**Background**

Event hire firms want a costumed humanoid robot to receive guests at galas, fairs and stage shows. It wears a dinner jacket, a pleated ruff and a gilt crown. It steps, turns, waves, shakes hands and opens its arms in welcome while an attendant walks beside it with a remote control. The firms buy it complete from a catalogue and hire it out by the evening.

**Goals**

- Provide 23 driven axes, the number that the firms' motion files address.
- Run for two hours on one charge at a mean draw of 210 W. Packs are changed without tools.
- Carry 2 kg in each hand.
- Reach at least 400 mm from shoulder to palm.
- Sense the floor and people ahead, hear and speak, and show by light that it is live.

**Constraints**

- Volume: 1,500 robots a year.
- Height: at most 1,600 mm with the crown.
- Width: it passes an 800 mm doorway with its arms down.
- Mass: at most 45 kg dressed, so that two people can lift it.
- Place: indoors, 10 to 30 °C, on level dry floors, among guests. No cable may hang outside, where it could catch cloth or fingers.
- Supply: 46.8 V nominal, to suit the firms' chargers, and always below 60 V DC.
- Stopping: the attendant can stop all motion from the remote, and can cut the power at the robot without tools.
- Costume: an off-the-peg jacket, size 44, with two clip-on radio microphones.
- Accessories: existing brackets need four M6 threads in the chest and four in the back. In the chest the upper pair is 62.4 mm apart and the lower 64.5 mm, with the rows 194.2 mm apart. In the back the pairs are 167.2 and 120.9 mm apart, with the rows 174.6 mm apart.

# The design

### One foot carries everything

I take 36 kg dressed, or 353 N. Every step puts all of it on one leg.

The 23 axes are six in each leg, so that a foot can take any position and attitude, five in each arm and one in the waist. The head is fixed, and the waist turns it by 155° each way. The hip pitch axes stand 688 mm above the floor, the head's top at 1,320 mm and the crown's at 1,447 mm.

| Joint | Worst ordinary case | Needs, N m | Rated / peak |
|---|---|---|---|
| Hip roll | One foot, hip 116.5 mm off centre: 353 × 0.1165 | 41 | 50 / 139 |
| Hip pitch | Leg of about 9 kg held out, centre at 0.3 m | 26 | 32 / 88 |
| Knee | One leg, knee 100 mm ahead of the load | 35 | 50 / 139 |
| Ankle pitch | Weight on the toe's tip: 353 × 0.14 | 49 | 20 / 50 |
| Ankle roll | Weight on the sole's edge: 353 × 0.038 | 13 | 14 / 35 |
| Shoulder | 2 kg at 0.46 m (9), plus the arm (about 6) | 15 | 10 / 25 |
| Elbow | 2 kg at 0.275 m (5.4), plus the forearm | 7 | 10 / 25 |

Hip yaw and waist stand nearly upright and lift little. They use the hip pitch drive.

### Choices that set the layout

| Question | Taken | Rejected |
|---|---|---|
| Drive sizes | Two, 90 and 60 mm across, about 1.3 and 0.54 kg: 19 kg for all 23 | Only the large one: 30 kg, and a robot of about 47 kg |
| Ankle | Two 60 mm drives in the calf, with rods to the heel | A drive on the roll axis, 35 mm above the floor: its radius of 30 plus 17 of plate and sole needs 47. One drive also gives only 25 of the 49 N m |
| Hip roll gear | 27:1, as in the knee | 17.2:1 is rated 32 N m, under the 41 needed |
| Wiring | Through hollow joints | Loops outside catch the jacket |

### A hollow drive in two sizes

Each drive has a frameless motor, a two-stage planetary set in one ring, a crossed roller output bearing and two encoders.

- **Large:** 0.066 N m/A × 85 A gives 5.6 N m. Through 27.01:1 at 92 % that is 139 N m, and through 17.2:1 it is 89.
- **Medium:** 0.063 × 28 × 16.08 × 0.92 gives 26 N m.
- **Bearing:** hip roll's 139 N m also tilts the hip pitch bearing, whose rollers run on 58 mm. That is 2 × 139 / 0.058 = 4.8 kN, plus 0.4 kN of weight, against 7.2 kN static.

Motors, gear sets, bearings and encoder discs are bought.

### Two rods hold the ankle

The cranks and the heel levers are both 28 mm long and stay parallel as the foot pitches. Together the drives pitch the foot; opposed, they roll it. With the toes 50° up and full roll, the lever falls to about 14 mm, and a rod carries 25 / 0.014 = 1.8 kN. That drive's output bearing then sees about 3.1 of its 4.5 kN.

Lugs on the shank stop the cranks at 63° and 41°, and a keel on the ankle cross stops roll at 17°. Both lie beyond the working range, so the joints can find zero against them.

### A torso built round the battery

The pack lies across the chest and slides out to the left. The power board sits below it, the computer behind it and the shoulder drives above it. Two blowers draw air in under the waist and low in the right flank, and push it over the computer's fins.

In the head, a depth camera looks 48° down through an open slot. A lidar looks ahead through a visor that passes infrared. A lit ring and bar show that the robot is live.

### Pieces, materials and processes

| Pieces | Material | Process, and what it asks |
|---|---|---|
| Limb links, pelvis, torso frame, head bracket | Aluminium A356, T6 | Investment cast, for hollow shapes with few joints; only seats, faces and holes are machined |
| Large housings | Aluminium 6061-T6 | Turned from tube, all seats in one chucking |
| Medium housings, caps, shields | Aluminium A380 | Die-cast, then turned; 21,000 medium housings a year repay a die |
| Output flanges, arm hubs | Aluminium 7075-T6 | Turned |
| Rotor shafts, heel pins | Steel 42CrMo4 | Turned |
| Cranks, ankle crosses | Steel 42CrMo4 | Investment cast, machined |
| Ankle rods | Stainless 304 | Laser-cut flat, eyes bored |
| Covers | PC-ABS | Injection moulded; walls of 1.5 to 2.5 mm, with draft |
| Visor, lights | PC | Injection moulded |
| Hands, shoes, soles | EPDM | Pressed |
| Crown | EPDM, 80 Shore A | Water-jet cut from 3 mm sheet, joined into a ring, gilded with a flexible lacquer |

### Power through the joints

The pack holds 46.8 V × 9 Ah = 421 Wh, which is two hours at 210 W. Thirteen cells reach 54.6 V when full, and a chopper sends braking energy to a resistor from 57.7 V.

Each limb has one loom, a power pair and a data pair, which runs from driver to driver through the cable tubes. All six drivers of a leg can draw 4 × 20 + 2 × 8 = 96 A for 0.2 s. The leg's 30 A fuse is specified to pass that pulse, and its wires are rated 36 A.

### Assembly and service

Each drive is built mostly from the back of its housing, then dowelled and screwed into its link. Links are bolted on from the pelvis outward. Their looms are threaded and plugged under domes and lids. For service the domes unscrew, but the lids are glued and must be prised off. Every second drive in a limb sits blind, so the links around it must be taken apart to remove it; for the hip pitch drives the pelvis must be parted. Torso, head, arms and costume follow.

### Against the brief

| Target | Verdict |
|---|---|
| 23 axes | Met: 12 + 10 + 1 |
| Two hours at 210 W | To be tested new, missed with age: the pack's 421 Wh just covers the 420 needed, with no reserve for ageing. It needs 420 / 0.8 = 525 Wh, so that a fifth may fade. That pack is a quarter larger and its 120 mm high bay is full, so the torso must grow about 30 mm taller |
| Tool-free pack change | Met, with finger latches; the jacket must be opened and the left arm held up first |
| 2 kg in each hand | Missed at full reach: 15 N m against 10 rated, so only for moments. With the upper arm hanging and the forearm level it is about 8 N m. Will that do for the firms? Full reach takes four 90 mm drives, 3 kg more: they need a torso taller still, to clear the pack, and break the 45 kg limit. The fingers aren't driven, so the load must hang on them; that hold is to be tested |
| Reach 400 mm | Met: 459 mm from the shoulder roll axis to the palm |
| Sensing, speech, light | Equipment fitted. The head's frame shades the lidar from about 35° to 65° on each side; to be tested |
| Height 1,600 mm | Met: 1,447 mm, or about 1,477 mm with the larger pack |
| 800 mm doorway | Met: under 600 mm over the sleeves |
| 45 kg | Met as drawn: 36 kg specified. Adding up the pieces gives nearer 39 kg, still under the limit. The larger pack adds 0.6 kg, brakes about 0.2 kg in each of the twelve leg drives, and thicker shanks about 0.3 kg each. That makes 43 kg, to be checked by weighing; full reach would make it 46 kg |
| Stepping and gestures | To be tested. Stepping among guests is missed, as they must stay 2 m away. Shaking hands isn't shown to be safe: at its peak the elbow presses with 25 / 0.275 = 91 N at the palm, and limits for its force and speed are to be worked out |
| 10 to 30 °C | To be tested; the jacket covers the air outlets |
| No cable outside | Met: every lead runs through a joint, inside a link or under a cover, and the lapel microphones have none |
| 46.8 V nominal, below 60 V | Met on charge and in normal running, at 54.6 V or less. To be tested in hard braking: at 57.7 V the 3.3 ohm resistor takes only 1.0 kW. From 58 V the drivers brake into their own windings |
| Stop from the remote | Missed in part: it sets both feet down and puts all drives into damping, but without brakes the robot then sinks |
| Cut power without tools | Missed in an emergency: the only switch is on the pack, under the jacket. A stop button on the back of the head must cut it too, more than one second after the press, so that a step, 0.6 s up and 0.4 s down, can end first. Its place beside the lidar's plug, and a delay that works even when the computer fails, are to be worked out |
| Jacket and microphones | Fit drawn; movement in the cloth is to be tested |
| M6 patterns | Met: 62.4 and 64.5 mm in the chest, rows 194.2 apart; 167.2 and 120.9 in the back, rows 174.6 apart. The back's threads also hold the back shell's screws, which a bracket's longer ones must replace |
| 1,500 a year | Not shown: the processes are chosen for it, but cycle times and suppliers' capacity are to be worked out |

Weak spots:

- There are no brakes. In damping the robot sinks, slowed only by its motors, and with the power cut it may drop faster, so the attendant must support it. The remote's stop first sets both feet down, but the leg drives need spring-applied brakes to hold the robot up. In the 90 mm drives the brakes must go into the hollow rotors, as the two in the pelvis end only 7 mm apart; whether they hold enough there is to be checked. The calf must widen for the ankles' brakes. Power lost in mid-step can still tip it, so it may step only while guests are 2 m away: with a hand raised it is 1.6 m tall. The attendant walks inside that distance, so what keeps it from falling on them is to be worked out too.
- At the 43 kg that these changes make, hip roll needs 49 of its rated 50 N m, or 54 with both hands loaded, hip pitch about 30 of its 32 with a leg held out, and the last two centimetres of the toe are beyond the ankle's peak. Standing on the sole's edge then asks 16 N m of the ankle, over its rated 14. So it may stand on one foot only for the length of a step. Even then the ankle's peak lasts only 0.2 s of its 1.0 s; for the rest, the rated 20 N m hold the weight at most 47 mm ahead of the ankle, so the gait must keep it there or the ankle drives must grow.
- The shank is loaded hardest sideways. I estimate 50 MPa in an ordinary step, against a fatigue strength near 60. It needs thickening to 30 MPa, half that strength, and a life test.
- The crown's points stand near eye height, where brass sheet of 0.5 mm could cut. So they are gilt rubber, 3 mm thick and about 4 mm wide at the tips, and I estimate that they bend away under less than 0.1 N. Whether they stay upright while the robot steps is to be tested.

The stop button, the brakes, the larger pack and the thicker shanks aren't in the model that follows yet. Next:

1. Draw and test the stop button and what prevents falls, set and test the arms' limits of force and speed, and test the crown's points and hard braking; release waits for them.
2. Fit the pack, then redo hip roll, hip pitch, ankle and shanks at the new mass, also before release.
3. Ask the firms about full reach, and whether they can keep guests 2 m from a stepping robot.

design.py (build123d, millimetres) builds the pieces and their assembly, and ends with product, the parts list, where each made piece names the folder of its shop programs. Its other words: bodies: what moves as one, the first standing still; joins: how the copies of a body hold; joints: a tree, each at 0 in the pose drawn; loops: pins that close a linkage; couples: gears, screws, belts and cables; cables: drawn only; order: each copy with the way it comes from, and how far; show: about six seconds of the product at work; yearly: how many are made in a year; spec: the ratings, loads, sizes and flows of such a product; drives: what moves each axis; tools: tool points with their payload; balances: it walks, flies, swims or balances. Part 1 of 4:

FILE: design.py
"""Event humanoid, 23 axes, in dinner jacket, ruff and crown. It faces -y; +x is its left. Limbs are drawn for the left side."""

import math
from bisect import bisect
from collections import defaultdict, namedtuple
from dataclasses import dataclass
from functools import cache
from itertools import accumulate

from build123d import *


X, Y, Z = Vector(1, 0, 0), Vector(0, 1, 0), Vector(0, 0, 1)
CUT, KEEP = Mode.SUBTRACT, Mode.INTERSECT
HERE = Location()


def facing(origin, z, y=None):
    """A place at origin whose z and y point the given ways."""
    z = Vector(z).normalized()
    y = Vector(y) if y is not None else Y if abs(z.Z) > 0.9 else Z
    return Plane(origin, x_dir=y.cross(z), z_dir=z).location


# ---------------------------------------------------------------- axes and links
HIP_TILT, SHOULDER_TILT = 10, 16
PELVIS_TO_WAIST = Vector(0, 0, 116)
PELVIS_TO_HIP = Vector(64.5, 0, 0)
HIP_TO_ROLL = Vector(52, 5, -30)
ROLL_TO_YAW = Vector(0, -25, -124)
YAW_TO_KNEE = Vector(2, 78, -177)
KNEE_TO_ANKLE = Vector(0, 0, -300)
ANKLE_DROP, SOLE_DROP = 17.5, 35
WAIST_TO_SHOULDER = Vector(100, 0, 279)
WAIST_TO_HEAD = Vector(0, 0, 375)
SHOULDER_TO_ROLL = Vector(38, 0, -14)
FORK_TO_YAW = Vector(6, 0, -103)
YAW_TO_ELBOW = Vector(0, -16, -81)
ELBOW_TO_WRIST = Vector(2, -100, -10)
FOREARM_LENGTH = 125
HIP_ROLL_FACE, KNEE_FACE, SHOULDER_ROLL_FACE, ELBOW_FACE = -37, 24, -27, 29  # output faces along their axes

# The stance, in degrees from upright with the forearms forward: (left, right)
STANCE = {
    "hip pitch": (-3, -3), "hip roll": (0, 0), "hip yaw": (0, 0), "knee": (3, 3), "ankle pitch": (0, 0), "ankle roll": (0, 0),
    "shoulder pitch": (12, 14), "shoulder roll": (13.5, 9.5), "shoulder yaw": (1, 15), "elbow": (54, 52), "wrist roll": (0, 0),
}

# ---------------------------------------------------------------- fits and threads
PRESS, SLIP, BOND = 0.03, 0.05, 0.06  # on the diameter, taken on the shaft or in the bore
BALL_FIT = 0.01  # rolling bearings: k5 on the shaft, N7 in the bore
SHIELD_PLAY, HOUSING_PLAY = 0.03, 0.12  # the gear ring is pressed into the housing, which it widens a little; the shields slide in
NIP = 0.2  # both rings of the output bearing stand so far proud of their seats, so that they are clamped
LEAD_IN = 0.4
DOWEL, DOWEL_GRIP, DOWEL_OUT = 4, 6, 4  # those that line up pelvis, waist and neck
SEAM_WIDE, SEAM_DEEP = 1.6, 0.7
PITCH = {2: 0.4, 2.5: 0.45, 3: 0.5, 4: 0.7, 5: 0.8, 6: 1.0, 12: 1.0}  # M12 x 1 is the connector's
CLEAR = {2: 2.2, 2.5: 2.9, 3: 3.4, 4: 4.5, 5: 5.5, 6: 6.6}
BUTTON = {2.5: (4.7, 1.4), 3: (5.7, 1.65), 4: (7.6, 2.2), 5: (9.5, 2.75), 6: (10.5, 3.3)}  # ISO 7380 heads
SPOT = {2.5: 5.2, 3: 6.2, 4: 8, 5: 10}  # counterbores for them
WALL = 2.0  # moulded covers
LOOM_HOLE = 5.5  # for the ankles' loom in its grommet
BOSS_D, BOSS_HOLE = 6.4, 2.3  # for 2.9 thread-forming screws
DRAFT = math.tan(math.radians(1))


# ---------------------------------------------------------------- the two sizes of joint drive
@dataclass(eq=False)
class Drive:
    """Sizes of a hollow joint drive. Its output face is z = 0 and its body lies below."""

    name: str
    d: float  # housing
    barrel: float  # the link round it
    nose: float
    wall: float  # of the link in front of the housing
    bearing: tuple  # crossed roller: bore, outside, width
    hub: float  # the flange reaches so far into it
    gear: tuple  # planetary set: outside, length, the ring's pitch circle
    sun: tuple  # of its first stage: pitch circle, bore, length
    stator: tuple  # outside, bore
    core: float  # length of the stator's core and of the rotor
    coil: tuple  # how many, and their radial width
    dish: float  # the end turns reach so far into the rear shield
    board_d: float  # the driver board
    board_screws: float  # their circle
    collar: float  # rotor seat on the shaft
    ball: tuple  # rotor bearing: bore, outside
    tube: float
    pilot: float
    dowel: float
    count: int  # screws in each circle
    mount: float  # their thread in the housing
    circle: float  # of the housing's screws and dowels
    bolt: tuple  # output screws: thread, circle, length
    lengths: tuple  # housing screws: front, rear, and the two that close the drive
    cap: float  # its height
    dome: float  # height of the end cover
    cable: float  # the loom's holes are 2 wider than this, and its channels 3
    pin: tuple  # the two that key the gear ring to the housing: diameter, length
    key: tuple  # the dowels that key the housing: depth in its front, in the link, in its back
    lead: float  # a phase lead
    window: float  # in the cap
    loom_radius: float  # the two looms are soldered to the driver so far out on its y axis
    plug: tuple  # a loom's plug in its socket: width, length, height, distance from the axis

    def __post_init__(self):
        self.face = -self.wall - 1
        self.bearing_front = -2.5
        self.gear_front = self.bearing_front - self.bearing[2]
        self.hub_end = self.bearing_front - self.hub
        self.gear_back = self.gear_front - self.gear[1]
        self.stator_length = self.core + 2 * END_TURN
        self.stator_front = self.gear_back - SHIELD_GAP
        self.stator_back = self.stator_front - self.stator_length
        self.shield_back = self.stator_back - SHIELD_GAP + self.dish
        self.board_front = self.shield_back - BOARD_STAND - BOARD_PAD
        self.board_back = self.board_front - BOARD
        self.cap_front = self.shield_back - SHIELD_FLANGE
        self.end = self.cap_front - self.cap
        self.first = 0 if self.count == 6 else 45
        self.land = self.board_d + 1.2  # on the rear shield, for the driver board
        self.closing = 30 if self.count == 6 else 0
        self.coils = sum(self.stator) / 2 - 2.4
        self.dowel_length = 4 * self.dowel  # through link and flange into the carrier
        self.cable_way = self.d / 2 + self.cable / 2 + 1.5


END_TURN, AIR_GAP = 2, 0.4
ROTOR_RIM, ROTOR_WEB, ROTOR_HUB = 5.5, 2.5, 2  # the large rotor is a wheel, whose rim is 2.5 of magnet on 3 of steel
MOTOR_LEADS = (150, 30, -30)  # the coils from which the three phase leads leave
THERMISTOR_COIL, THERMISTOR_LEAD, THERMISTOR_PITCH = 210, 0.4, 1.6
SHIELD_WEB, SHIELD_FLANGE, SHIELD_GAP, SHIELD_LIP, BALL_WIDTH = 1.5, 1.5, 2, 0.8, 5
SHIELD_DOWEL = 10  # length of those that only clock rear shield and cap
WAVE_FITTED, WAVE_FREE = 0.7, 1.5  # the spring behind the rotor's floating bearing
BOARD, BOARD_STAND, BOARD_PAD, CAP_FLOOR = 1.2, 2.3, 0.5, 2
PLUG_PLATE, PLUG_LEDGE, SOLDER_ROOM = 0.75, 1.5, 8
# Each encoder reads a steel-backed disc with two tracks of 32 and 31 pole pairs, 1.28 a pole. Such a field falls
# to a tenth in each millimetre, and the other disc lies 2.1 further off, on the board's far side.
CODE_DISC, CODE_THICK, CODE_HUB, CODE_GAP, SENSOR_HIGH, SENSOR_RADIUS = 29, 1.1, 2.2, 0.4, 0.9, 11.24
PILOT_HEIGHT = 2
LARGE = Drive(
    "Large", d=90, barrel=98, nose=72, wall=5, bearing=(50, 66, 8), hub=4, gear=(74, 15.5, 67), sun=(17, 13.5, 3.2),
    stator=(76, 61), core=19.5, coil=(24, 4), dish=2, board_d=74, board_screws=57, collar=30, ball=(15, 24), tube=10, pilot=20, dowel=4,
    count=6, mount=4, circle=82.5, bolt=(5, 38, 20), lengths=(10, 20, 14), cap=8, dome=18, cable=4, pin=(6, 8), key=(6, 4, 6.5), lead=2, window=57, loom_radius=21, plug=(14, 28, 7, 15),
)
MEDIUM = Drive(
    "Medium", d=60, barrel=67, nose=49, wall=4, bearing=(30, 46, 8), hub=2, gear=(49, 10, 42), sun=(15, 11, 3.2),
    stator=(50, 33), core=16, coil=(12, 4.5), dish=0, board_d=49, board_screws=42, collar=26, ball=(12, 21), tube=8, pilot=12, dowel=3,
    count=4, mount=2.5, circle=55, bolt=(4, 22, 14), lengths=(8, 16, 12), cap=7, dome=11, cable=3, pin=(4, 6), key=(3.5, 2.5, 5), lead=1.2, window=45, loom_radius=18.5, plug=(10, 22, 5.5, 8.5),
)
# A gear set has two stages in one fixed ring, and each gives 1 + ring / sun. sun: the pitch circle of its second sun; planets: in the first and the second stage;
# rated and peak N m; degrees a second. The arm's has 84, 30 and 26 teeth of module 0.5. The hip's roll, which holds 42 N m on one leg, has the knee's
GearSet = namedtuple("GearSet", "drive sun planets rated peak speed")
GEARING = {"Hip": GearSet(LARGE, 27, (4, 4), 32, 88, 1830), "Knee": GearSet(LARGE, 15, (4, 4), 50, 139, 1150), "Arm": GearSet(MEDIUM, 13, (3, 5), 10, 25, 2120)}


def ratio(gears):
    s = gears.drive
    return round(math.prod(1 + s.gear[2] / sun for sun in (s.sun[0], gears.sun)), 2)


# ---------------------------------------------------------------- features
def peg(place, d, z0, z1, d1=None):
    """A cylinder on the place's z from z0 to z1, or a cone that ends at diameter d1."""
    plane = Plane(place * Pos(0, 0, z0) * Rot(0 if z1 > z0 else 180, 0, 0))
    return Solid.make_cone(d / 2, d1 / 2, abs(z1 - z0), plane) if d1 else Solid.make_cylinder(d / 2, abs(z1 - z0), plane)


def block(x0, x1, y0, y1, z0, z1):
    return Solid.make_box(x1 - x0, y1 - y0, z1 - z0, Plane((x0, y0, z0)))


def outline(points, plane=Plane.XY):
    """A face through corners (u, v) or (u, v, radius)."""
    face = Face(Wire.make_polygon([p[:2] for p in points]))
    if face.normal_at().Z < 0:
        face = Face(Wire.make_polygon([p[:2] for p in points[::-1]]))
    for p in points:
        if len(p) > 2:
            face = face.fillet_2d(p[2], [face.vertices().sort_by_distance((*p[:2], 0))[0]])
    return plane * face


def both_sides(half):
    """Corners of an outline that is symmetric about u = 0."""
    return [*half, *((-p[0], *p[1:]) for p in half[::-1] if p[0])]


def across_x(x):
    """Sketch plane with u = y and v = z."""
    return Plane.YZ.offset(x)


def across_y(y):
    """Sketch plane with u = x and v = z; it extrudes forward."""
    return Plane.XZ.offset(-y)


def lathe_profile(points, place=HERE):
    """A half section through corners (diameter, z) or (diameter, z, chamfer)."""
    corners, ring = [], [Vector(p[0] / 2, p[1]) for p in points]
    for k, p in enumerate(points):
        near = (ring[k - 1], ring[(k + 1) % len(ring)])
        corners += [ring[k] + (q - ring[k]).normalized() * p[2] for q in near] if len(p) > 2 else [ring[k]]
    return place * outline([(c.X, c.Y) for c in corners], Plane.XZ)


def circle_of(place, count, d, first=0):
    return [place * Rot(0, 0, first + 360 * k / count) * Pos(d / 2, 0, 0) for k in range(count)]


def flipped(place, z=0):
    return place * Pos(0, 0, z) * Rot(0, 180, 0)


def mirrored(place):
    """The same place on the robot's right."""
    p = Plane(place)
    return Plane((-p.origin.X, p.origin.Y, p.origin.Z), (p.x_dir.X, -p.x_dir.Y, -p.x_dir.Z), (-p.z_dir.X, p.z_dir.Y, p.z_dir.Z)).location


def right_hand(left):
    with BuildPart() as piece:
        add(left)
        mirror(about=Plane.YZ, mode=Mode.REPLACE)
    return piece.part


# A machined feature of a casting; the tool comes down the place's z, from top to bottom.
# face: a skimmed face; seat: a bored fit with a lead-in; spot: a flat-bottomed hole; sink: a countersunk hole; window: a milled hole; stud: a milled journal
Cut = namedtuple("Cut", "kind place d top bottom")


def cutter(cut):
    kind, place, d, top, bottom = cut
    if kind == "seat":
        side = [(d + 2 * LEAD_IN, top), (d, top - LEAD_IN), (d, bottom)]
    elif kind == "ream":
        side = [(d + 2 * LEAD_IN, top), (d, top - LEAD_IN), (d, bottom), (d - 0.2, bottom), (d - 0.2, bottom - 0.6), (0.2, bottom - 0.48 - 0.3 * d)]
    elif kind == "tap":
        side = [(d, top), (d, bottom), (d - PITCH[d], bottom), (d - PITCH[d], bottom - 2 * PITCH[d])]
    elif kind == "sink":
        side = [(2 * d, top + 1), (2 * d, top), (d, top - d / 2), (d, bottom)]
    else:
        return peg(place, d, top, bottom)
    return place * Solid.revolve(lathe_profile([(0, side[0][1]), *side, (0, side[-1][1])]), 360, Axis.Z)


def machine(cuts):
    add([cutter(c) for c in cuts if c.kind == "seat"], mode=CUT)
    add([cutter(c) for c in cuts if c.kind not in ("seat", "face", "stud")], mode=CUT)


def bolt_places(s, out):
    return circle_of(out, s.count, s.bolt[1], s.first)


def mount_places(s, seat):
    return circle_of(seat, s.count, s.circle, s.first)


def key_places(s, seat):
    return circle_of(seat, 2, s.circle, 90)


def tight(place, d, depth):
    """A reamed hole that grips a dowel."""
    return Cut("ream", place, d - 0.02, 0, -depth)


def easy(place, d, depth):
    """A reamed hole that slips over a dowel."""
    return Cut("ream", place, d + SLIP, 0, -depth - 0.5)


def on_output(s, out, pilot_depth=None):
    """Where a link sits on a drive's flange: face, pilot bore, dowel hole and screw holes."""
    down = flipped(out)
    return [
        Cut("face", down, s.bearing[0] + 5, 0, 0),
        Cut("seat", down, s.pilot, 0, -(pilot_depth or s.wall + 0.5)),
        easy(down * Pos(0, s.bolt[1] / 2), s.dowel, s.wall),
        *(Cut("drill", p, CLEAR[s.bolt[0]], 0, -s.wall - 0.5) for p in bolt_places(s, down)),
    ]


def front_seat(s, seat, above=-0.5):
    """A drive that goes in nose first and is dowelled and screwed to the wall in front of it."""
    sunk = BUTTON[s.mount][1] + 0.2
    return [
        Cut("seat", flipped(seat), s.d, -s.end, -s.face),
        *(Cut("spot", p, SPOT[s.mount], above, -1 - sunk) for p in mount_places(s, seat)),
        *(Cut("drill", p, CLEAR[s.mount], -1 - sunk, s.face - 0.5) for p in mount_places(s, seat)),
        *(Cut("ream", p, s.mount + SLIP, above - 0.5, s.face - 0.1) for p in key_places(s, seat)),
    ]


REAR_GRIP = 2.5  # floor under the heads of a drive's rear screws


def rear_seat(s, seat, mouth, floor, screws=None):
    """A drive that goes in cap first and is dowelled and screwed to the floor behind it."""
    holes = mount_places(s, flipped(seat, s.end))[:screws]
    return [
        Cut("seat", seat, s.d, mouth, s.end),
        *(Cut("spot", p, SPOT[math.ceil(s.mount)], floor + 0.5, REAR_GRIP) for p in holes),
        *(Cut("drill", p, CLEAR[s.mount], REAR_GRIP, -0.5) for p in holes),
        *(easy(p, s.mount, floor if floor < 2 * s.key[1] else s.key[1]) for p in key_places(s, seat * Pos(0, 0, s.end))),
    ]


SENSOR, SENSOR_HOLES, SENSOR_FOOT = (25, 11, 5), (-9, 9), 1  # an inertial sensor


def sensor_seat(place):
    """An inertial sensor is screwed down on two spot faces, which lie 0.5 under the cast skin."""
    return [c for x in SENSOR_HOLES for c in (Cut("spot", place * Pos(x, 0), 7, 0.5, 0), Cut("tap", place * Pos(x, 0), 2.5, 0, -5))]


def barrel(place, d, z0, z1, edge=1.0):
    """A drum with rounded edges on the place's z."""
    return place * Solid.revolve(outline([(0, z0), (d / 2, z0, edge), (d / 2, z1, edge), (0, z1)], Plane.XZ), 360, Axis.Z)


def boss(place, length):
    """A moulded screw boss whose tip is the place; it grows along -z to its wall."""
    return peg(place, BOSS_D, 0, -length, BOSS_D + 2 * DRAFT * length)


def boss_hole(place, depth=10):
    return peg(place, BOSS_HOLE, 0, -depth, BOSS_HOLE - 1.2 * DRAFT * depth)


# ---------------------------------------------------------------- sculpted bodies
UPRIGHT = Plane.ZX  # rows: z, x0, x1, y0, y1, fullness (back, front), y of the widest line
LENGTHWISE = Plane((0, 0, 0), Y, Z)  # rows: y, -x1, -x0, z0, z1, fullness (top, bottom), z of the widest line
EDGEWISE = Plane.YZ  # rows: y, z0, z1, x0, x1, fullness (outer, inner), x of the widest line
SIDEWAYS = Plane.XZ  # rows: x, z0, z1, -y1, -y0, fullness (front, back), -y of the widest line


def section(x, y0, y1, z0, z1, n, mid, slope, side):
    """The outline across X at x. n: 2 an ellipse, 3 full, 6 nearly square. Both halves lean in from mid by the draft."""
    y, half, edges = (y0 + y1) / 2, (y1 - y0) / 2, []
    for high, power in zip((z1 - mid, z0 - mid), n):
        lean = min(slope * abs(high), 0.6 * half)
        turns = [k * math.pi / 120 for k in range(121)]
        rise = [abs(math.sin(t)) ** (2 / power) if 0 < k < 120 else 0 for k, t in enumerate(turns)]
        fine = [complex((half - lean * r) * math.copysign(abs(math.cos(t)) ** (2 / power), math.cos(t)), high * r) for t, r in zip(turns, rise)]
        run = [0, *accumulate(abs(b - a) for a, b in zip(fine, fine[1:]))]
        spots = [(bisect(run, s := run[-1] * k / 12) - 1, s) for k in range(1, 12)]
        points = [fine[0], *(fine[i] + (fine[i + 1] - fine[i]) * ((s - run[i]) / (run[i + 1] - run[i])) for i, s in spots), fine[-1]]
        ways = [Vector(0, -lean, way * high).normalized() * (run[-1] / 12) for way in (1, -1)]
        edges.append(Edge.make_spline([Vector(x, y + p.real, mid + p.imag) for p in points], ways, parameters=list(range(13)), scale=False))
    return Wire([edges[side < 0], Edge.make_line((x, y0, mid), (x, y1, mid))] if side else edges)


def rounded(s, depth, how, part=1.0):
    """Rows that close the end s over depth: a dome, or a barrel about "z". A part under 1 leaves it still widening."""
    x, y0, y1, z0, z1, n, mid = s
    y, out = (y0 + y1) / 2, []
    for f in (0.12, 0.2, 0.3, 0.4, 0.5, 0.6, 0.7, 0.8, 0.87, 0.93, 0.97, 0.99, 1):
        fy, fz = {"dome": (f, f), "z": (f, 1 - (1 - f) ** 4 * 1.3)}[how]
        along = (1 - math.sqrt(1 - (f * part) ** 2)) / (1 - math.sqrt(1 - part**2))
        out.append((x + depth * along, y + (y0 - y) * fy, y + (y1 - y) * fy, mid + (z0 - mid) * fz, mid + (z1 - mid) * fz, n, mid))
    return out


def even(rows, count):
    """Rows at even steps, on curves that pass through the given ones and never overshoot them."""
    flat = [(*r[:5], *(r[5] if isinstance(r[5], tuple) else (r[5], r[5])), r[6]) for r in rows]
    steps = [math.hypot(b[0] - a[0], max(abs(v - u) for u, v in zip(a[1:5], b[1:5]))) for a, b in zip(flat, flat[1:])]
    rates = [[(v - u) / h for u, v in zip(a, b)] for a, b, h in zip(flat, flat[1:], steps)]
    slopes = [rates[0], *([2 * p * q / (p + q) if p * q > 0 else 0 for p, q in zip(a, b)] for a, b in zip(rates, rates[1:])), rates[-1]]
    out = []
    for i in range(count):
        s, k = i * sum(steps) / (count - 1), 0
        while k < len(steps) - 1 and s > steps[k]:
            s, k = s - steps[k], k + 1
        t, h = s / steps[k], steps[k]
        r = [(1 + 2 * t) * (1 - t) ** 2 * a + t * (1 - t) ** 2 * h * p + t * t * (3 - 2 * t) * b + t * t * (t - 1) * h * q
             for a, b, p, q in zip(flat[k], flat[k + 1], slopes[k], slopes[k + 1])]
        out.append((*r[:5], (r[5], r[6]), r[7]))
    return out


def laid(rows, wall=0.0, start=None, end=None, count=20):
    rows = [(*r[:5], r[5] if len(r) > 5 else 2.5, r[6] if len(r) > 6 else (r[3] + r[4]) / 2) for r in rows]
    if wall:
        pairs = [(rows[max(k - 1, 0)], rows[min(k + 1, len(rows) - 1)]) for k in range(len(rows))]
        rows = [(r[0], *(r[i] + wall * math.hypot(1, (b[i] - a[i]) / (b[0] - a[0])) * (1 if i % 2 else -1) for i in range(1, 5)), *r[5:]) for r, (a, b) in zip(rows, pairs)]
    for way, how in ((1, start), (-1, end)):
        first, rest = (rows[0], rows[1:]) if way > 0 else (rows[-1], rows[-2::-1])
        first = (first[0] + way * (wall if how else -bool(wall)), *first[1:])
        rows = ((rounded(first, way * max(how[0] - wall, 1), *how[1:]) if how else [first]) + rest)[::way]
    return even(rows, count)


@cache
def body(rows, wall=0.0, side=0, start=None, end=None, draft=1.5, count=20):
    """A smooth solid along X through rows. With wall: the room inside it. side: only what lies above or below the widest line."""
    rows = [(*r[:6], r[6] - side * bool(wall)) for r in laid(rows, wall, start, end, count)]
    near = [(rows[max(k - 1, 0)], rows[min(k + 1, len(rows) - 1)]) for k in range(len(rows))]
    steep = [min(math.hypot(1, max(abs(b[1] - a[1]), abs(b[2] - a[2])) / (b[0] - a[0])), 4) for a, b in near]
    return Solid.make_loft([section(*r, math.tan(math.radians(draft)) * s, side) for r, s in zip(rows, steep)])


class Skin:
    """The outer shape of a link or cover: skin() is the solid, skin(wall) the room in it, skin(wall, side) one half."""

    def __init__(self, plane, *rows, **ends):
        self.plane, self.rows, self.ends = plane, rows, ends

    def __call__(self, wall=0.0, side=0):
        return self.plane.location * body(self.rows, wall, side, **self.ends)


def seams(skin, side, lines, start, wide=SEAM_WIDE):
    """Grooves in the front or the back of a cover, beyond y = start, along lines of two points (x, z) or arcs of three."""
    with BuildPart() as grooves:
        with BuildSketch(across_y(start)):
            for line in lines:
                SlotArc((Edge.make_line if len(line) == 2 else Edge.make_three_point_arc)(*line), wide)
        extrude(amount=-120 * side)
        add(skin(SEAM_DEEP, side), mode=CUT)
    return grooves.part


def centred(mid, *rows):
    """Rows (along, half width, from, to, fullness) of a symmetric body whose widest line lies at mid."""
    return [(r[0], -r[1], r[1], *r[2:], mid) for r in rows]


# ---------------------------------------------------------------- standard parts
def make_ring(outside, bore, z0, z1):
    with BuildPart() as ring:
        revolve(lathe_profile([(bore, z0), (outside, z0), (outside, z1), (bore, z1)]))
    return ring.part


def make_screw(kind, d, length):
    head, high = {"ISO7380": BUTTON.get(d), "ISO4762": (1.9 * d, d), "ISO10642": (2.24 * d, 0), "ISO4026": (d, 0), "TAPPING": (5.5, 2.4)}[kind]
    tip = [(0.6, -length), (d, 2.3 - length)] if kind == "TAPPING" else [(d, -length, 0.12 * d)]
    top = {
        "ISO10642": [(d, (d - head) / 2), (head, 0)],
        "ISO4762": [(d, 0), (head, 0), (head, high)],
        "ISO4026": [(d, 0)],
    }.get(kind, [(d, 0), (head, 0), (head, 0.25 * high), (0.68 * head, 0.8 * high), (0.45 * head, high)])
    with BuildPart() as screw:
        revolve(lathe_profile([(0, -length), *tip, *top, (0, high)]))
        with BuildSketch(Plane.XY.offset(high)):
            RegularPolygon(0.3 * d, 6, major_radius=False)
        extrude(amount=-0.35 * d, mode=CUT)
    return screw.part


def make_pin(d, length):
    with BuildPart() as pin:
        revolve(lathe_profile([(0, 0), (d, 0, 0.1 * d), (d, length, 0.1 * d), (0, length)]))
    return pin.part


# ---------------------------------------------------------------- pieces of a joint drive
def housing_profile(s):
    fit, lip, race = s.d - HOUSING_PLAY, s.bearing[1] - 4, s.bearing[1] - BALL_FIT
    return [
        (lip, -1.2), (s.nose, -1.2, LEAD_IN), (s.nose, s.face), (fit, s.face, LEAD_IN), (fit, s.shield_back, LEAD_IN),
        (s.stator[0], s.shield_back, 0.3), (s.stator[0], s.gear_back + NIP),
        (s.gear[0], s.gear_back + NIP, 0.3), (s.gear[0], s.gear_front + NIP), (race, s.gear_front + NIP, LEAD_IN), (race, s.bearing_front), (lip, s.bearing_front),
    ]


FIN_GROOVE, FIN_DEPTH, FIN_PITCH, FIN_MIDDLE, FINS = 2, 1.5, 3.5, -27, 4


def fin_grooves(s):
    """Rear edges of the cooling grooves, which lie open at the wrists. A large housing is plain, and gives its heat to the link round it."""
    return [FIN_MIDDLE - FIN_GROOVE / 2 + FIN_PITCH * (k - (FINS - 1) / 2) for k in range(FINS) if s is MEDIUM]


def ring_pins(s):
    """Inner ends of the radial pins, over which the gear ring's keyways slide in and out."""
    return [facing((0, side * (s.gear[0] / 2 - s.pin[0] / 4 - 0.5), (s.gear_front + s.gear_back) / 2), Y * side) for side in (1, -1)]


def closing_places(s, seat):
    """Where the sunk heads of the two screws bear that close a drive."""
    return circle_of(flipped(seat, s.end + BUTTON[s.mount][1] + 0.2), 2, s.circle, s.closing)


def housing_cuts(s):
    behind = s.shield_back - s.end
    return [
        *(Cut("ream", p, s.pin[0] - 0.02, s.d / 2 - abs(p.position.Y), 1) for p in ring_pins(s)),
        *(tight(p, s.mount, depth) for end, depth in ((Pos(0, 0, s.face), s.key[0]), (flipped(HERE, s.shield_back), s.key[2])) for p in key_places(s, end)),
        *(Cut("tap", p, s.mount, s.face, s.face - s.lengths[0] + 1) for p in mount_places(s, HERE)),
        *(Cut("tap", p, s.mount, 0, behind + WALL - s.lengths[1] - 1.2) for p in rear_holes(s, s.shield_back)),
    ]


def rear_holes(s, z):
    """Places of all screws that pass through cap and rear shield."""
    return [*mount_places(s, flipped(HERE, z)), *circle_of(flipped(HERE, z), 2, s.circle, s.closing)]


def make_housing(s):
    with BuildPart() as housing:
        revolve(lathe_profile(housing_profile(s)))
        for z in fin_grooves(s):
            add(make_ring(s.d + 1, s.d - 2 * FIN_DEPTH, z, z + FIN_GROOVE), mode=CUT)
        machine(housing_cuts(s))
    return housing.part


def cap_profile(s):
    """It clamps the rear shield's flange to the housing. The looms leave by its window, which has a ledge for the plug plate."""
    fit, ledge, floor = s.d - 0.2, s.window + 2 * PLUG_LEDGE, s.end + CAP_FLOOR
    return [
        (s.land + 0.6, s.cap_front), (fit, s.cap_front), (fit, s.end, LEAD_IN), (ledge, s.end), (ledge, s.end + PLUG_PLATE),
        (s.window, s.end + PLUG_PLATE), (s.window, floor), (s.land - 0.8, floor), (s.land + 0.2, floor + 0.5),
    ]


def cap_cuts(s):
    return [
        *(Cut("spot", p, SPOT[s.mount], p.position.Z - s.end, 0) for p in closing_places(s, HERE)),
        *(Cut("drill", p, CLEAR[s.mount], 0, -s.cap - 0.5) for p in rear_holes(s, s.end)),
        *(easy(p, s.mount, s.cap) for p in key_places(s, flipped(HERE, s.end))),
    ]


def make_cap(s):
    with BuildPart() as cap:
        revolve(lathe_profile(cap_profile(s)))
        machine(cap_cuts(s))
    return cap.part


def shield_profile(s, rear):
    """An end shield; its hub points up to the rotor. The front one is bonded in, bears on the gear ring and holds its bearing fast.
    The rear one lies on its flange, clear of the stator, and two dowels clock it; its bearing slides, and it has a land for the driver board.
    In the large drive it is dished behind the winding."""
    fit, seat = s.stator[0] - SHIELD_PLAY, s.ball[1] + (BALL_FIT if rear else -BALL_FIT)
    dish, inner = s.dish * rear, s.coils - s.coil[1] - 1
    rim, hub = SHIELD_GAP + END_TURN - dish - 0.5 * rear, SHIELD_LIP + BALL_WIDTH + WAVE_FITTED * rear
    land = [(s.board_screws - 5.6, 0), (s.board_screws - 5, -BOARD_STAND), (s.land, -BOARD_STAND, LEAD_IN), (s.land, -SHIELD_FLANGE), (s.d - 0.2, -SHIELD_FLANGE), (s.d - 0.2, 0), (fit, 0)]
    return [
        (seat - 2.5, 0), *(land if rear else [(fit, 0, LEAD_IN)]), (fit, rim, LEAD_IN), (s.stator[0] - 4, rim), (s.stator[0] - 5, SHIELD_WEB - dish),
        *([(inner, SHIELD_WEB - dish), (inner - 0.4, SHIELD_WEB)] if dish else []), (seat + 4.6, SHIELD_WEB), (seat + 3.8, hub), (seat, hub, LEAD_IN), (seat, SHIELD_LIP), (seat - 2.5, SHIELD_LIP),
    ]


def lead_ways(s):
    return [Rot(0, 0, angle) * Pos(s.coils / 2, 0) for angle in (*MOTOR_LEADS, THERMISTOR_COIL)]


def motor_leads(s):
    """Place and diameter of the three phase leads, and of the two from the thermistor in the winding."""
    *phases, thermistor = lead_ways(s)
    return [*((p, s.lead) for p in phases), *((p, THERMISTOR_LEAD) for p in circle_of(thermistor, 2, THERMISTOR_PITCH, 90))]


def loom_ends(s, place=HERE):
    return circle_of(place, 2, 2 * s.loom_radius, 90)


def shield_cuts(s):
    """In the medium one, the land is milled away under the looms' solder joints."""
    return [
        *(Cut("tap", p, 2, BOARD_STAND, -SHIELD_WEB - 1) for p in circle_of(flipped(HERE), 2, s.board_screws)),
        *(Cut("drill", flipped(p), 4, BOARD_STAND, -SHIELD_WEB - 0.5) for p in lead_ways(s)),
        *(Cut("drill", p, CLEAR[s.mount], 0, -SHIELD_FLANGE - 0.5) for p in rear_holes(s, -SHIELD_FLANGE)),
        *(easy(p, s.mount, SHIELD_FLANGE) for p in key_places(s, flipped(HERE, -SHIELD_FLANGE))),
        *(Cut("spot", p, SOLDER_ROOM, BOARD_STAND, 0.3) for p in loom_ends(s, flipped(HERE)) if s is MEDIUM),
    ]


def pad_bore(s):
    return min(round(s.coils), s.board_screws) - 6


def pad_window(s):
    """Corners of the medium pad's opening, which is drawn out to the looms' solder joints."""
    r, tip = pad_bore(s) / 2, SOLDER_ROOM / 2
    lean = math.asin((r - tip) / s.loom_radius)
    return both_sides([(0, r / math.sin(lean), tip), (r / math.cos(lean), 0, r), (0, -r / math.sin(lean), tip)])


def pad_holes(s):
    """Place and diameter of the round holes in the board's pad."""
    return [*[(HERE, pad_bore(s))] * (s is LARGE), *((p, CLEAR[2]) for p in circle_of(HERE, 2, s.board_screws)), *((p, 3) for p in lead_ways(s))]


def make_board_pad(s):
    """Glass-cloth silicone: it insulates the board from the shield's land, and passes the bridge's heat to it."""
    with BuildPart() as pad:
        add(peg(HERE, s.board_d, 0, BOARD_PAD))
        add([peg(p, d, 0, BOARD_PAD) for p, d in pad_holes(s)], mode=CUT)
        if s is MEDIUM:
            extrude(outline(pad_window(s)), BOARD_PAD, mode=CUT)
    return pad.part


def plug_plate_d(s):
    return s.window + 2 * PLUG_LEDGE - 0.6


def plug_plate_holes(s):
    return [(HERE, s.tube - 1), *((p, s.cable + 2) for p in loom_ends(s))]


def make_plug_plate(s):
    """It shuts the cap's window, keeps the looms off the driver and carries their two plugs."""
    with BuildPart() as plate:
        add(peg(HERE, plug_plate_d(s), 0, PLUG_PLATE))
        add([peg(p, d, 0, PLUG_PLATE) for p, d in plug_plate_holes(s)], mode=CUT)
    return plate.part


def make_loom_plug(s):
    """A loom's plug, latched in its socket; the wires leave along y."""
    wide, long, high, _ = s.plug
    with BuildPart() as plug:
        add(make_module(wide, long, high - 0.8))
        add(block(-1.5, 1.5, -3, 6, 0, high))  # latch
        with BuildSketch():
            with GridLocations(wide, 0, 2, 1):
                Rectangle(1, 0.5)  # both halves are drawn as one
        extrude(amount=high, mode=CUT)
    return plug.part


def make_wave_spring(s):
    return make_ring(s.ball[1] - 0.4, s.ball[1] - 4.4, SHIELD_LIP, SHIELD_LIP + WAVE_FITTED)


def make_shield(s, rear):
    with BuildPart() as shield:
        revolve(lathe_profile(shield_profile(s, rear)))
        if rear:
            machine(shield_cuts(s))
    return shield.part


def flange_profile(s):
    hub, rim, pilot, bore = s.bearing[0] + BALL_FIT, s.bearing[0] + 4, s.pilot - SLIP, s.tube + 0.1
    return [
        (bore, PILOT_HEIGHT), (pilot, PILOT_HEIGHT, LEAD_IN), (pilot, 0), (rim, 0, LEAD_IN), (rim, s.bearing_front),
        (hub, s.bearing_front), (hub, s.hub_end, LEAD_IN), (bore, s.hub_end, LEAD_IN),
    ]


def flange_cuts(s):
    return [
        Cut("ream", Pos(0, s.bolt[1] / 2), s.dowel - 0.02, 0, s.hub_end - 0.5),
        *(Cut("drill", p, CLEAR[s.bolt[0]], 0, s.hub_end - 0.5) for p in bolt_places(s, HERE)),
    ]


def make_flange(s):
    with BuildPart() as flange:
        revolve(lathe_profile(flange_profile(s)))
        machine(flange_cuts(s))
    return flange.part


CODE_BACK = SENSOR_HIGH + CODE_GAP + CODE_THICK  # from the board to the back of either encoder disc


def shaft_profile(s):
    nose, journal, shoulder, collar = s.sun[1] + PRESS, s.ball[0] + BALL_FIT, s.ball[0] + 2.5, s.collar - BOND
    front, back = s.gear_back - SHIELD_LIP - BALL_WIDTH, s.shield_back + SHIELD_LIP + WAVE_FITTED + BALL_WIDTH
    tip, tail, disc = s.gear_back + s.sun[2], s.ball[0] - 1, s.board_front + CODE_BACK
    return [
        (s.tube + 0.5, tip), (nose, tip, 0.3), (nose, s.gear_back), (journal, s.gear_back, 0.2), (journal, front), (shoulder, front),
        (shoulder, front - 0.7), (collar, front - 0.7, LEAD_IN), (collar, back + 0.7, LEAD_IN), (shoulder, back + 0.7),
        (shoulder, back), (journal, back), (journal, disc, 0.2), (tail, disc), (tail, disc - CODE_HUB, 0.3), (s.tube + 0.5, disc - CODE_HUB),
    ]


def sun_flats(s):
    """Across the two flats that drive the sun."""
    return s.tube + 2.5


def make_shaft(s):
    with BuildPart() as shaft:
        revolve(lathe_profile(shaft_profile(s)))
        add([p * block(0, 3, -9, 9, s.gear_back, s.gear_back + s.sun[2]) for p in circle_of(HERE, 2, sun_flats(s))], mode=CUT)
    return shaft.part


TUBE_WALL = 0.5


def tube_ends(s):
    return s.board_back - CODE_BACK, 0


def make_tube(s):
    """It is bonded into the flange on a centring mandrel, guards the cable and carries the output encoder's disc flush with its end."""
    return make_ring(s.tube, s.tube - 2 * TUBE_WALL, *tube_ends(s))


def make_liner(s):
    """It keeps the twisting loom off both edges of the cable tube and off the pilot's."""
    start, end = tube_ends(s)
    outside = s.tube - 2 * TUBE_WALL + 0.1
    with BuildPart() as liner:
        revolve(lathe_profile([(outside - 1, start - 0.7), (s.tube, start - 0.7, 0.4), (s.tube, start), (outside, start), (outside, end), (s.tube, end),
                               (s.tube, PILOT_HEIGHT + 0.5), (outside - 1, PILOT_HEIGHT + 0.5, 0.6)]))
    return liner.part


def make_grommet(hole, bore, length, collar, lips=1):
    with BuildPart() as grommet:
        add(make_ring(hole + 0.1, bore, -length, 0))
        add([make_ring(hole + collar, bore, z, z + 0.4) for z in (0, -length - 0.4)[:lips]])
    return grommet.part


def make_stator(s):
    front, back = s.stator_front, s.stator_back
    (outside, bore), (count, wide) = s.stator, s.coil
    with BuildPart() as stator:
        add(make_ring(outside - BOND, bore, back + END_TURN, front - END_TURN))
        with BuildSketch(Plane.XY.offset(back)):
            with PolarLocations(s.coils / 2, count):
                Rectangle(wide, bore * 2.88 / count)  # coils
        extrude(amount=s.stator_length)
        add([peg(p, d, back, s.board_back - 0.8) for p, d in motor_leads(s)])
    return stator.part


def make_rotor(s):
    outside, back, front = s.stator[1] - 2 * AIR_GAP, s.stator_back + END_TURN, s.stator_front - END_TURN
    with BuildPart() as rotor:
        add(make_ring(outside, s.collar, back, front))
        if s is LARGE:
            pocket = (s.core - ROTOR_WEB) / 2
            add([make_ring(outside - 2 * ROTOR_RIM, s.collar + 2 * ROTOR_HUB, z, z + pocket) for z in (back, front - pocket)], mode=CUT)
    return rotor.part


def make_roller_ring(s, outer):
    bore, outside, _ = s.bearing
    middle = (bore + outside) / 2
    return make_ring(*((outside, middle + 0.1) if outer else (middle, bore)), s.gear_front, s.bearing_front)


def make_ball_ring(s, outer):
    bore, outside = s.ball
    return make_ring(*((outside, bore + 3) if outer else (bore + 2.9, bore)), 0, BALL_WIDTH)


RING_LIP = (63, 3)  # in front of the large ring's teeth: bore, length
RING_FIT = {LARGE: 0.1, MEDIUM: 0.05}  # it still grips in a hot housing; the teeth are cut wide by what it closes them


def make_gear_ring(s):
    """It is pressed home on the output bearing's outer ring, the large one with a lip; the front shield and the bonded stator stand solid behind it."""
    with BuildPart() as ring:
        add(make_ring(s.gear[0] + RING_FIT[s], s.gear[2], s.gear_back, s.gear_front))
        if s is LARGE:
            add(make_ring(s.gear[2], RING_LIP[0], s.gear_front - RING_LIP[1], s.gear_front))
        half, front = s.pin[0] / 2 + 0.015, s.gear[1] / 2
        keyway = outline(both_sides([(half, -half - 0.5), (half, front - 1), (half + 0.6, front)]))
        extrude([p * Pos(0, 0, -0.1) * keyway for p in ring_pins(s)], s.pin[0], mode=CUT)
    return ring.part


def make_gear_sun(s):
    with BuildPart() as sun:
        with BuildSketch(Plane.XY.offset(s.gear_back)) as bore:
            Circle(s.sun[1] / 2)
            Rectangle(sun_flats(s) + 0.02, s.d, mode=KEEP)
        add(peg(HERE, s.sun[0], s.gear_back, s.gear_back + s.sun[2]))
        extrude(bore.sketch, s.sun[2], mode=CUT)
    return sun.part


CARRIER_RIM = 2  # at least, where it clamps the output bearing


def carrier_thread_end(s):
    return min(s.wall - s.bolt[2] - 1.2, s.gear_front - CARRIER_RIM)


def make_gear_carrier(gears):
    """Output carrier of the gear set, with the second sun and the planets of both stages drawn plain. The output screws draw it against the bearing's inner ring."""
    s = gears.drive
    plate, ring, first = carrier_thread_end(s), s.gear[2], s.gear_back + s.sun[2] + 0.2
    second = first + 1.2
    with BuildPart() as carrier:
        revolve(lathe_profile([(s.tube + 1, s.hub_end - NIP), (s.bearing[0], s.hub_end - NIP), (s.bearing[0], s.gear_front), (s.bearing[0] + 4, s.gear_front),
                               (s.bearing[0] + 4, plate), (gears.sun, plate), (gears.sun, second), (0.8 * ring, second), (0.8 * ring, first), (s.tube + 1, first)]))
        for sun, count, levels in zip((s.sun[0], gears.sun), gears.planets, ((s.gear_back + 0.3, first), (second, plate))):
            add([peg(p, (ring - sun) / 2 - 0.4, *levels) for p in circle_of(HERE, count, (ring + sun) / 2, 90)])
        add([peg(p, s.bolt[0], s.hub_end, plate) for p in bolt_places(s, HERE)], mode=CUT)
        add(peg(Pos(0, s.bolt[1] / 2), s.dowel + 0.02, s.hub_end, s.dowel - s.dowel_length - 0.5), mode=CUT)
    return carrier.part


def code_disc(bore, back, toward):
    """An encoder disc; its poles and its hub look toward the board."""
    face, hub = back + toward * CODE_THICK, back + toward * CODE_HUB
    with BuildPart() as disc:
        revolve(lathe_profile([(bore + BOND, back), (CODE_DISC, back), (CODE_DISC, face), (bore + 1.5, face), (bore + 1.5, hub), (bore + BOND, hub)]))
    return disc.part


def make_rotor_magnet(s):
    return code_disc(s.ball[0] - 1, s.board_front + CODE_BACK, -1)


def make_output_magnet(s):
    return code_disc(s.tube, s.board_back - CODE_BACK, 1)


def board_bore(s):
    return s.tube + 2


def make_driver_board(s):
    with BuildPart() as board:
        with BuildSketch():
            Circle(s.board_d / 2)
            Circle(board_bore(s) / 2, mode=CUT)
            with PolarLocations(s.board_screws / 2, 2):
                Circle(CLEAR[2] / 2, mode=CUT)
            for p, d in motor_leads(s):
                with Locations((-p.position.X, p.position.Y)):
                    Circle(d / 2 + 0.15, mode=CUT)
        extrude(amount=BOARD)
    return board.part


FLUTES = 24

def dome_shape(s, inset):
    """The end cover's outside, or the room in it."""
    d, top, low = s.barrel - 2 - 2 * inset, s.dome - inset, -1 if inset else 0
    with BuildPart() as shape:
        revolve(lathe_profile([(0, low), (d, low), (d - 1, top - 0.45 * s.dome), (d - 0.8 * s.dome, top), (0, top)]))
        nose = s.cable + 9 - 2 * inset
        add(peg(Pos(0, s.cable_way - 1), nose + 1, low, 0.5 * s.dome + 1.5 - inset, nose))  # over the cable's way in
        add([peg(p, SPOT[s.mount] + 2 * inset, WALL - 2.5 * inset, s.dome + 1, SPOT[s.mount] + 2 * inset + 0.8) for p in mount_places(s, HERE)], mode=CUT)
    return shape.part


def make_dome(s):
    """Black end cover of a knee, hip or elbow drive, held by the cap's screws."""
    with BuildPart() as dome:
        add(dome_shape(s, 0))
        add(dome_shape(s, 1.6), mode=CUT)
        add([peg(p, CLEAR[s.mount], 0, WALL) for p in mount_places(s, HERE)], mode=CUT)
        taken = [Y * s.cable_way, *(p.position for p in mount_places(s, HERE))]
        flutes = [p for p in circle_of(HERE, FLUTES, s.barrel + 2) if min((p.position - q).length for q in taken) > 10]
        add([peg(p, 5, 2.5, s.dome, 7.2) for p in flutes], mode=CUT)
        add(peg(HERE, 3, s.dome - 0.5, s.dome, 4), mode=CUT)  # dimple
    return dome.part


LID = {LARGE: 58, MEDIUM: 38}  # the round recesses over the output screws
LID_DEPTH = 4


def lid_profile(s):
    d = LID[s] - 0.3
    return [(0, 0), (d - 1, 0), (d, -0.5), (d - 0.1, -LID_DEPTH), (d - 3, -LID_DEPTH), (d - 3.4, -1.6), (0, -1.6)]


def make_lid(s):
    with BuildPart() as lid:
        revolve(lathe_profile(lid_profile(s)))
    return lid.part


def lid_recess(s, out, top):
    """Room for the output screws and the cable, with a ledge for the lid."""
    ledge = top - LID_DEPTH
    return out * Solid.revolve(lathe_profile([(0, s.wall), (LID[s] - 3, s.wall), (LID[s] - 3, ledge), (LID[s], ledge), (LID[s], top + 15), (0, top + 15)]), 360, Axis.Z)


BAND, BAND_ARC = 1.5, 110
BAND_WIDTH = {LARGE: 54, MEDIUM: 46}


def make_band(s):
    """Curved cover over the driver holes of a hip or shoulder link."""
    r, half = s.barrel / 2 + 0.05, BAND_WIDTH[s] / 2
    reach = r * math.sin(math.radians(BAND_ARC / 2))
    with BuildPart() as band:
        with BuildSketch(Plane.XZ):
            Circle(r + BAND)
            Circle(r, mode=CUT)
        extrude(amount=half + 1, both=True)
        with BuildSketch(Plane.XY.offset(r * math.cos(math.radians(BAND_ARC / 2)) + BAND)):
            RectangleRounded(2 * reach, 2 * half, 0.3 * half)
        extrude(amount=r, mode=KEEP)
    return band.part


# ---------------------------------------------------------------- pelvis
HIP_PITCH_SEAT = facing(PELVIS_TO_HIP, X)
WAIST_SEAT = Pos(PELVIS_TO_WAIST)
PELVIS_DECK, CUP_FLANGE, CUP_TOP = 49, 6, 106
CUP_BOLTS = [(x, y) for x in (49, -49) for y in (30, -30)]
PELVIS_LUG, PELVIS_LUGS = 10, [(41, 36), (41, -34)]  # the halves' screws: grip, then y and z
PELVIS_DOWELS, CUP_DOWEL = [facing((0, y, 41), -X) for y in (30, -30)], Pos(33, 24, PELVIS_DECK)  # each half grips one and slips over the other's
PELVIS_SENSOR = facing((30, 35, 42.5), Y)
PELVIS_COVER_SCREWS = [facing((x, -55, -6), -Y) for x in (-18, 18)]
PELVIS = Skin(UPRIGHT, *centred(0, (-56, 24, -44, 44, 3.5), (-38, 29, -57, 57, 4), (-10, 37, -62, 62, 4), (16, 47, -63, 63, 4),
                                (36, 64, -62, 62, 4.5), (52, 66, -61, 61, 4.5), (68, 68, -60, 60, 4.5)))
PELVIS_CUTS = [
    Cut("face", facing((0, 0, 0), -X), 122, 0, 0),
    Cut("seat", facing((0, 0, 0), -X), LARGE.d, 0, -PELVIS_TO_HIP.X - LARGE.face),
    *front_seat(LARGE, HIP_PITCH_SEAT)[1:],
    *(Cut("drill", facing((0, y, z), -X), CLEAR[4], 0, -PELVIS_LUG - 0.5) for y, z in PELVIS_LUGS),
    *(Cut("tap", facing((0, -y, z), -X), 4, 0, -PELVIS_LUG - 1.5) for y, z in PELVIS_LUGS),
    tight(PELVIS_DOWELS[0], DOWEL, DOWEL_GRIP), easy(PELVIS_DOWELS[1], DOWEL, DOWEL_OUT),
    Cut("face", Pos(28, 0, PELVIS_DECK), 92, 0, 0),
    tight(CUP_DOWEL, DOWEL, DOWEL_GRIP),
    *sensor_seat(PELVIS_SENSOR),
    *(Cut("tap", Pos(x, y, PELVIS_DECK), 5, 0, -8) for x, y in CUP_BOLTS[:2]),
    *(Cut("tap", p, 3, 0, -7) for p in (PELVIS_COVER_SCREWS[1], Rot(0, 0, 180) * PELVIS_COVER_SCREWS[0])),
]


@cache
def pelvis_half_casting():
    with BuildPart() as half:
        add(peg(HIP_PITCH_SEAT, LARGE.barrel - 1, -PELVIS_TO_HIP.X, -1))
        extrude(outline(both_sides([(35.5, 20), (35.5, PELVIS_DECK, 2)]), across_x(0)), 56)  # deck for the waist cup
        add([peg(facing((0, side * y, z), X), 13, 0, PELVIS_LUG) for y, z in PELVIS_LUGS for side in (1, -1)])
        add([peg(p, 9, 0, -9) for p in (PELVIS_COVER_SCREWS[1], Rot(0, 0, 180) * PELVIS_COVER_SCREWS[0])])
        add(peg(HIP_PITCH_SEAT, LARGE.nose + 1, 0, -8), mode=CUT)
        add([block(-1, 7, -12, 12, 40, 50), block(-1, 2, -40, 40, 46, 50)], mode=CUT)  # cable ways
    return half.part


def finished(casting, cuts):
    with BuildPart() as piece:
        add(casting)
        machine(cuts)
    return piece.part


def make_pelvis_half():
    return finished(pelvis_half_casting(), PELVIS_CUTS)


WAIST_CUP_CUTS = [
    Cut("face", flipped(HERE, PELVIS_DECK), 132, 0, 0),
    *rear_seat(LARGE, WAIST_SEAT, CUP_TOP - PELVIS_TO_WAIST.Z, CUP_FLANGE),
    *(Cut("drill", Pos(x, y, PELVIS_DECK), CLEAR[5], CUP_FLANGE - 0.5, -0.5) for x, y in CUP_BOLTS),
    *(easy(flipped(Rot(0, 0, turn) * CUP_DOWEL), DOWEL, CUP_FLANGE) for turn in (0, 180)),
]


@cache
def waist_cup_casting():
    with BuildPart() as cup:
        with BuildSketch(Plane.XY.offset(PELVIS_DECK)):
            Circle(LARGE.barrel / 2)
            with PolarLocations(LARGE.barrel / 2 + 0.5, FLUTES):
                Circle(2, mode=CUT)
        extrude(amount=CUP_TOP - PELVIS_DECK)
        with BuildSketch(Plane.XY.offset(PELVIS_DECK)):
            RectangleRounded(112, 72, 8)
            Circle(LARGE.barrel / 2 + 1)
        extrude(amount=CUP_FLANGE - 0.5)
        add(peg(HERE, 56, PELVIS_DECK, PELVIS_DECK + 10), mode=CUT)  # cable way
    return cup.part


def make_waist_cup():
    return finished(waist_cup_casting(), WAIST_CUP_CUTS)


def well(place, thread, inset=0.0, depth=25):
    """The pocket for a cover screw whose head bears a wall's thickness above the place, or with inset the lump round it."""
    d = BUTTON[thread][0] + 0.8 + 2 * inset
    return peg(place, d, WALL - inset, depth, d + 3 * DRAFT * depth)


def pelvis_window():
    return peg(facing((0, 0, 0), X), LARGE.barrel + 1, -80, 80)


def pelvis_rims():
    """The cover's top and bottom edges lean in for draft."""
    return Solid.extrude(outline([(5, 67.9), (-70, 66.6), (-70, -54.6), (5, -55.9)], across_x(-80)), X * 160)


def under_pelvis_top(lift=0.0):
    """All that lies below the cover's top wall."""
    return Solid.extrude(outline([(5, 66 + lift), (-70, 64.4 + lift), (-70, -70), (5, -70)], across_x(-80)), X * 160)


def waist_window():
    return peg(HERE, LARGE.barrel + 1, 60, 70)


PELVIS_SEAMS = [((-64, 60), (64, 60)), ((-23, -23), (0, -31), (23, -23)), *(line for x in (1, -1) for line in (((x * 23, -23), (x * 37, 18)), ((x * 37, 18), (x * 45, 29), (x * 57, 36))))]


def make_pelvis_cover():
    with BuildPart() as cover:
        add(PELVIS(0, -1))
        add(seams(PELVIS, -1, PELVIS_SEAMS, -30), mode=CUT)
        add((PELVIS(WALL, -1) & under_pelvis_top()).cut(*(well(p, 3, WALL) for p in PELVIS_COVER_SCREWS)), mode=CUT)
        add(pelvis_rims(), mode=KEEP)
        add([pelvis_window(), waist_window()], mode=CUT)
        add([well(p, 3) for p in PELVIS_COVER_SCREWS], mode=CUT)
        add([peg(p, CLEAR[3], -1, WALL) for p in PELVIS_COVER_SCREWS], mode=CUT)
    return cover.part


# ---------------------------------------------------------------- hip link: on the pitch output, round the roll drive
HIP_PITCH_OUT = facing((0, 0, 0), X, Y)
HIP_ROLL_SEAT = facing(HIP_TO_ROLL + Y * HIP_ROLL_FACE, -Y, (-4, 0, 3))
HIP_NECK = Skin(SIDEWAYS, (0, -28, 28, -28, 28, 2), (8, -36, 27.5, -27.5, 28.5, 2.3), (22, -52, 25, -27, 28.5, 3), (36, -60, 21.5, -26.5, 28.5, 4), (54, -62, 17, -26, 28, 4.5), draft=0, count=10)
HIP_BOLTS = [p for p in bolt_places(LARGE, HIP_PITCH_OUT) if p.position.Z < 15]  # the sixth would lie in the barrel's wall
HIP_LINK_CUTS = [
    *(c for c in on_output(LARGE, HIP_PITCH_OUT, 28) if c.place.position.Z < 15),
    *front_seat(LARGE, HIP_ROLL_SEAT),
    *(Cut("spot", p, SPOT[5], 102, LARGE.wall) for p in HIP_BOLTS),
]


def cable_way(s, seat, length):
    """A channel beside a drive's seat, from its back end forward."""
    return peg(seat * Pos(0, s.cable_way - 1), s.cable + 3, s.end - 1, s.end + length)


@cache
def hip_link_casting():
    with BuildPart() as link:
        add(barrel(HIP_ROLL_SEAT, LARGE.barrel, LARGE.end, -1))
        add(peg(HIP_ROLL_SEAT * Pos(0, LARGE.cable_way - 1), 14, LARGE.end, -30))
        add(HIP_NECK())
        add(peg(HIP_ROLL_SEAT, LARGE.nose + 1, 0, -8), mode=CUT)
        add(cable_way(LARGE, HIP_ROLL_SEAT, 32), mode=CUT)
    return link.part


@cache
def make_hip_link():
    return finished(hip_link_casting(), HIP_LINK_CUTS)


# ---------------------------------------------------------------- upper thigh: on the roll output, round the yaw drive
HIP_ROLL_OUT = facing(Y * HIP_ROLL_FACE, -Y)
HIP_YAW_SEAT = facing(ROLL_TO_YAW, -Z)
THIGH_SKIRT, HIP_FLOOR, HIP_LID = 15, -53, 21
UPPER_THIGH = Skin(UPRIGHT, (-108, -49, 49, -74, 24, 2, -25), (-85, -49.5, 49.5, -74, 24, (2, 2.2), -25), (-60, -49.5, 49.5, -73.5, 24, (2, 2.7), -25),
                   (-30, -47, 47, -67, 22, (2, 3.8), -25), (41, -41, 41, -61, 18, (2, 5), -25), end=(41, "z"), draft=0)
UPPER_THIGH_CUTS = [*on_output(LARGE, HIP_ROLL_OUT), *rear_seat(LARGE, HIP_YAW_SEAT, -THIGH_SKIRT - 1, 14, 4)]


def upper_thigh_room():
    """Cable room behind the yaw drive, and the shaft up to the roll output."""
    with BuildPart() as room:
        add(peg(HIP_YAW_SEAT, 70, -50, LARGE.end - 6))
        with BuildSketch(Plane.XY.offset(-75)):
            with Locations((0, -51)):
                RectangleRounded(44, 12, 5)
        extrude(amount=60)
    return room.part


def side_seams(place, z0, z1):
    """Upright grooves on both sides of the barrel round the yaw drive."""
    return [p * block(0, 3, -SEAM_WIDE / 2, SEAM_WIDE / 2, z0, z1) for p in circle_of(place, 2, LARGE.barrel - 1)]


@cache
def upper_thigh_casting():
    with BuildPart() as link:
        add(UPPER_THIGH())
        extrude(outline([(HIP_ROLL_FACE, 60), (HIP_ROLL_FACE, HIP_FLOOR, 5), (60, HIP_FLOOR), (60, 60)], across_x(-60)), 120, mode=CUT)
        add(lid_recess(LARGE, HIP_ROLL_OUT, HIP_LID), mode=CUT)
        add(side_seams(Pos(ROLL_TO_YAW), 0, 80), mode=CUT)
        add(upper_thigh_room(), mode=CUT)
    return link.part


def make_upper_thigh():
    return finished(upper_thigh_casting(), UPPER_THIGH_CUTS)


# ---------------------------------------------------------------- thigh: on the yaw output, round the knee drive
HIP_YAW_OUT = facing((0, 0, 0), -Z)
KNEE_SEAT = facing(YAW_TO_KNEE + X * KNEE_FACE, X, (0, -12, 5))
THIGH_WALL, THIGH_SEAM, THIGH_SLOPE = 3.0, -5, 0.2  # the seam runs back by the slope as it goes down
THIGH = Skin(UPRIGHT, *((z, -w + x, w + x, y0, y1, n, -THIGH_SLOPE * z) for z, w, x, y0, y1, n in (
    (-190, 33, 2, 19, 62, (4, 3)), (-165, 34.5, 2, 4, 56, (4, 3.6)), (-130, 36.5, 2, -11, 46, (4, 3.8)), (-92, 39.5, 1, -24, 36, (3.6, 3.8)),
    (-55, 43, 1, -36, 40, (3, 3.4)), (-22, 47, 0, -45, 46, (2.3, 2.6)), (0, 48.5, 0, -48.5, 48.5, 2))), count=14)
THIGH_SCREWS = [facing((1, -22, -55), Y), facing((1, -2, -118), Y)]  # tips of the cover's bosses
POST_GRIP = 3
THIGH_RIB = [(-32, -3), (-26, -55), (-13, -92), (1, -130), (15, -172), (60, -172), (60, -3)]  # two, under the cover, carry the knee's torque
THIGH_RIBS = [  # from the front; they leave the way to the yaw screws open, and the inner one bridges the knee loom's channel
    [(-28.5, 0), (-24.5, 0), (-24.5, -110), (-22, -132), (-15, -150), (-15, -175), (-24, -175), (-28.5, -110)],
    [(24.5, 0), (28.5, 0), (29, -125), (22.5, -175), (15, -175), (13, -146), (22, -130), (24.5, -100)],
]
KNEE_GUSSET = [(38, -116), (47, -129, 14), (64, -131), (40, -152)]  # from the thigh's back to the knee's barrel
KNEE_GUSSET_X, KNEE_CHANNEL = (-25, 21.8), 28  # its two ends, and the length of the loom's channel
STRIP_PLACE = facing((-39.5, 23, -88), (-1, 0, -0.1), (0, -THIGH_SLOPE, 1))
STRIP, STRIP_HOLES = (11, 84, 1), (28, -24)
THIGH_CUTS = [
    *on_output(LARGE, HIP_YAW_OUT),
    *front_seat(LARGE, KNEE_SEAT),
    *(Cut("drill", flipped(p), CLEAR[3], 0, -POST_GRIP - 0.5) for p in THIGH_SCREWS),
    *(Cut("tap", STRIP_PLACE * Pos(0, v), 3, 0, -6) for v in STRIP_HOLES),
]


def thigh_front(seam=THIGH_SEAM, back=0.0):
    """All that lies in front of the cover's seam."""
    return Solid.extrude(outline([(back - THIGH_SLOPE * seam, seam), (back + THIGH_SLOPE * 300, -300), (-150, -300), (-150, seam)], across_x(-120)), X * 240)


def knee_sweep():
    """Room for the shank's knee disc."""
    return peg(KNEE_SEAT, LARGE.barrel + 2, -1, 30)


def thigh_ribs():
    return [Solid.extrude(outline(THIGH_RIB, across_x(-40)), X * 80) & Solid.extrude(outline(rib, across_y(70)), Y * -120) for rib in THIGH_RIBS]
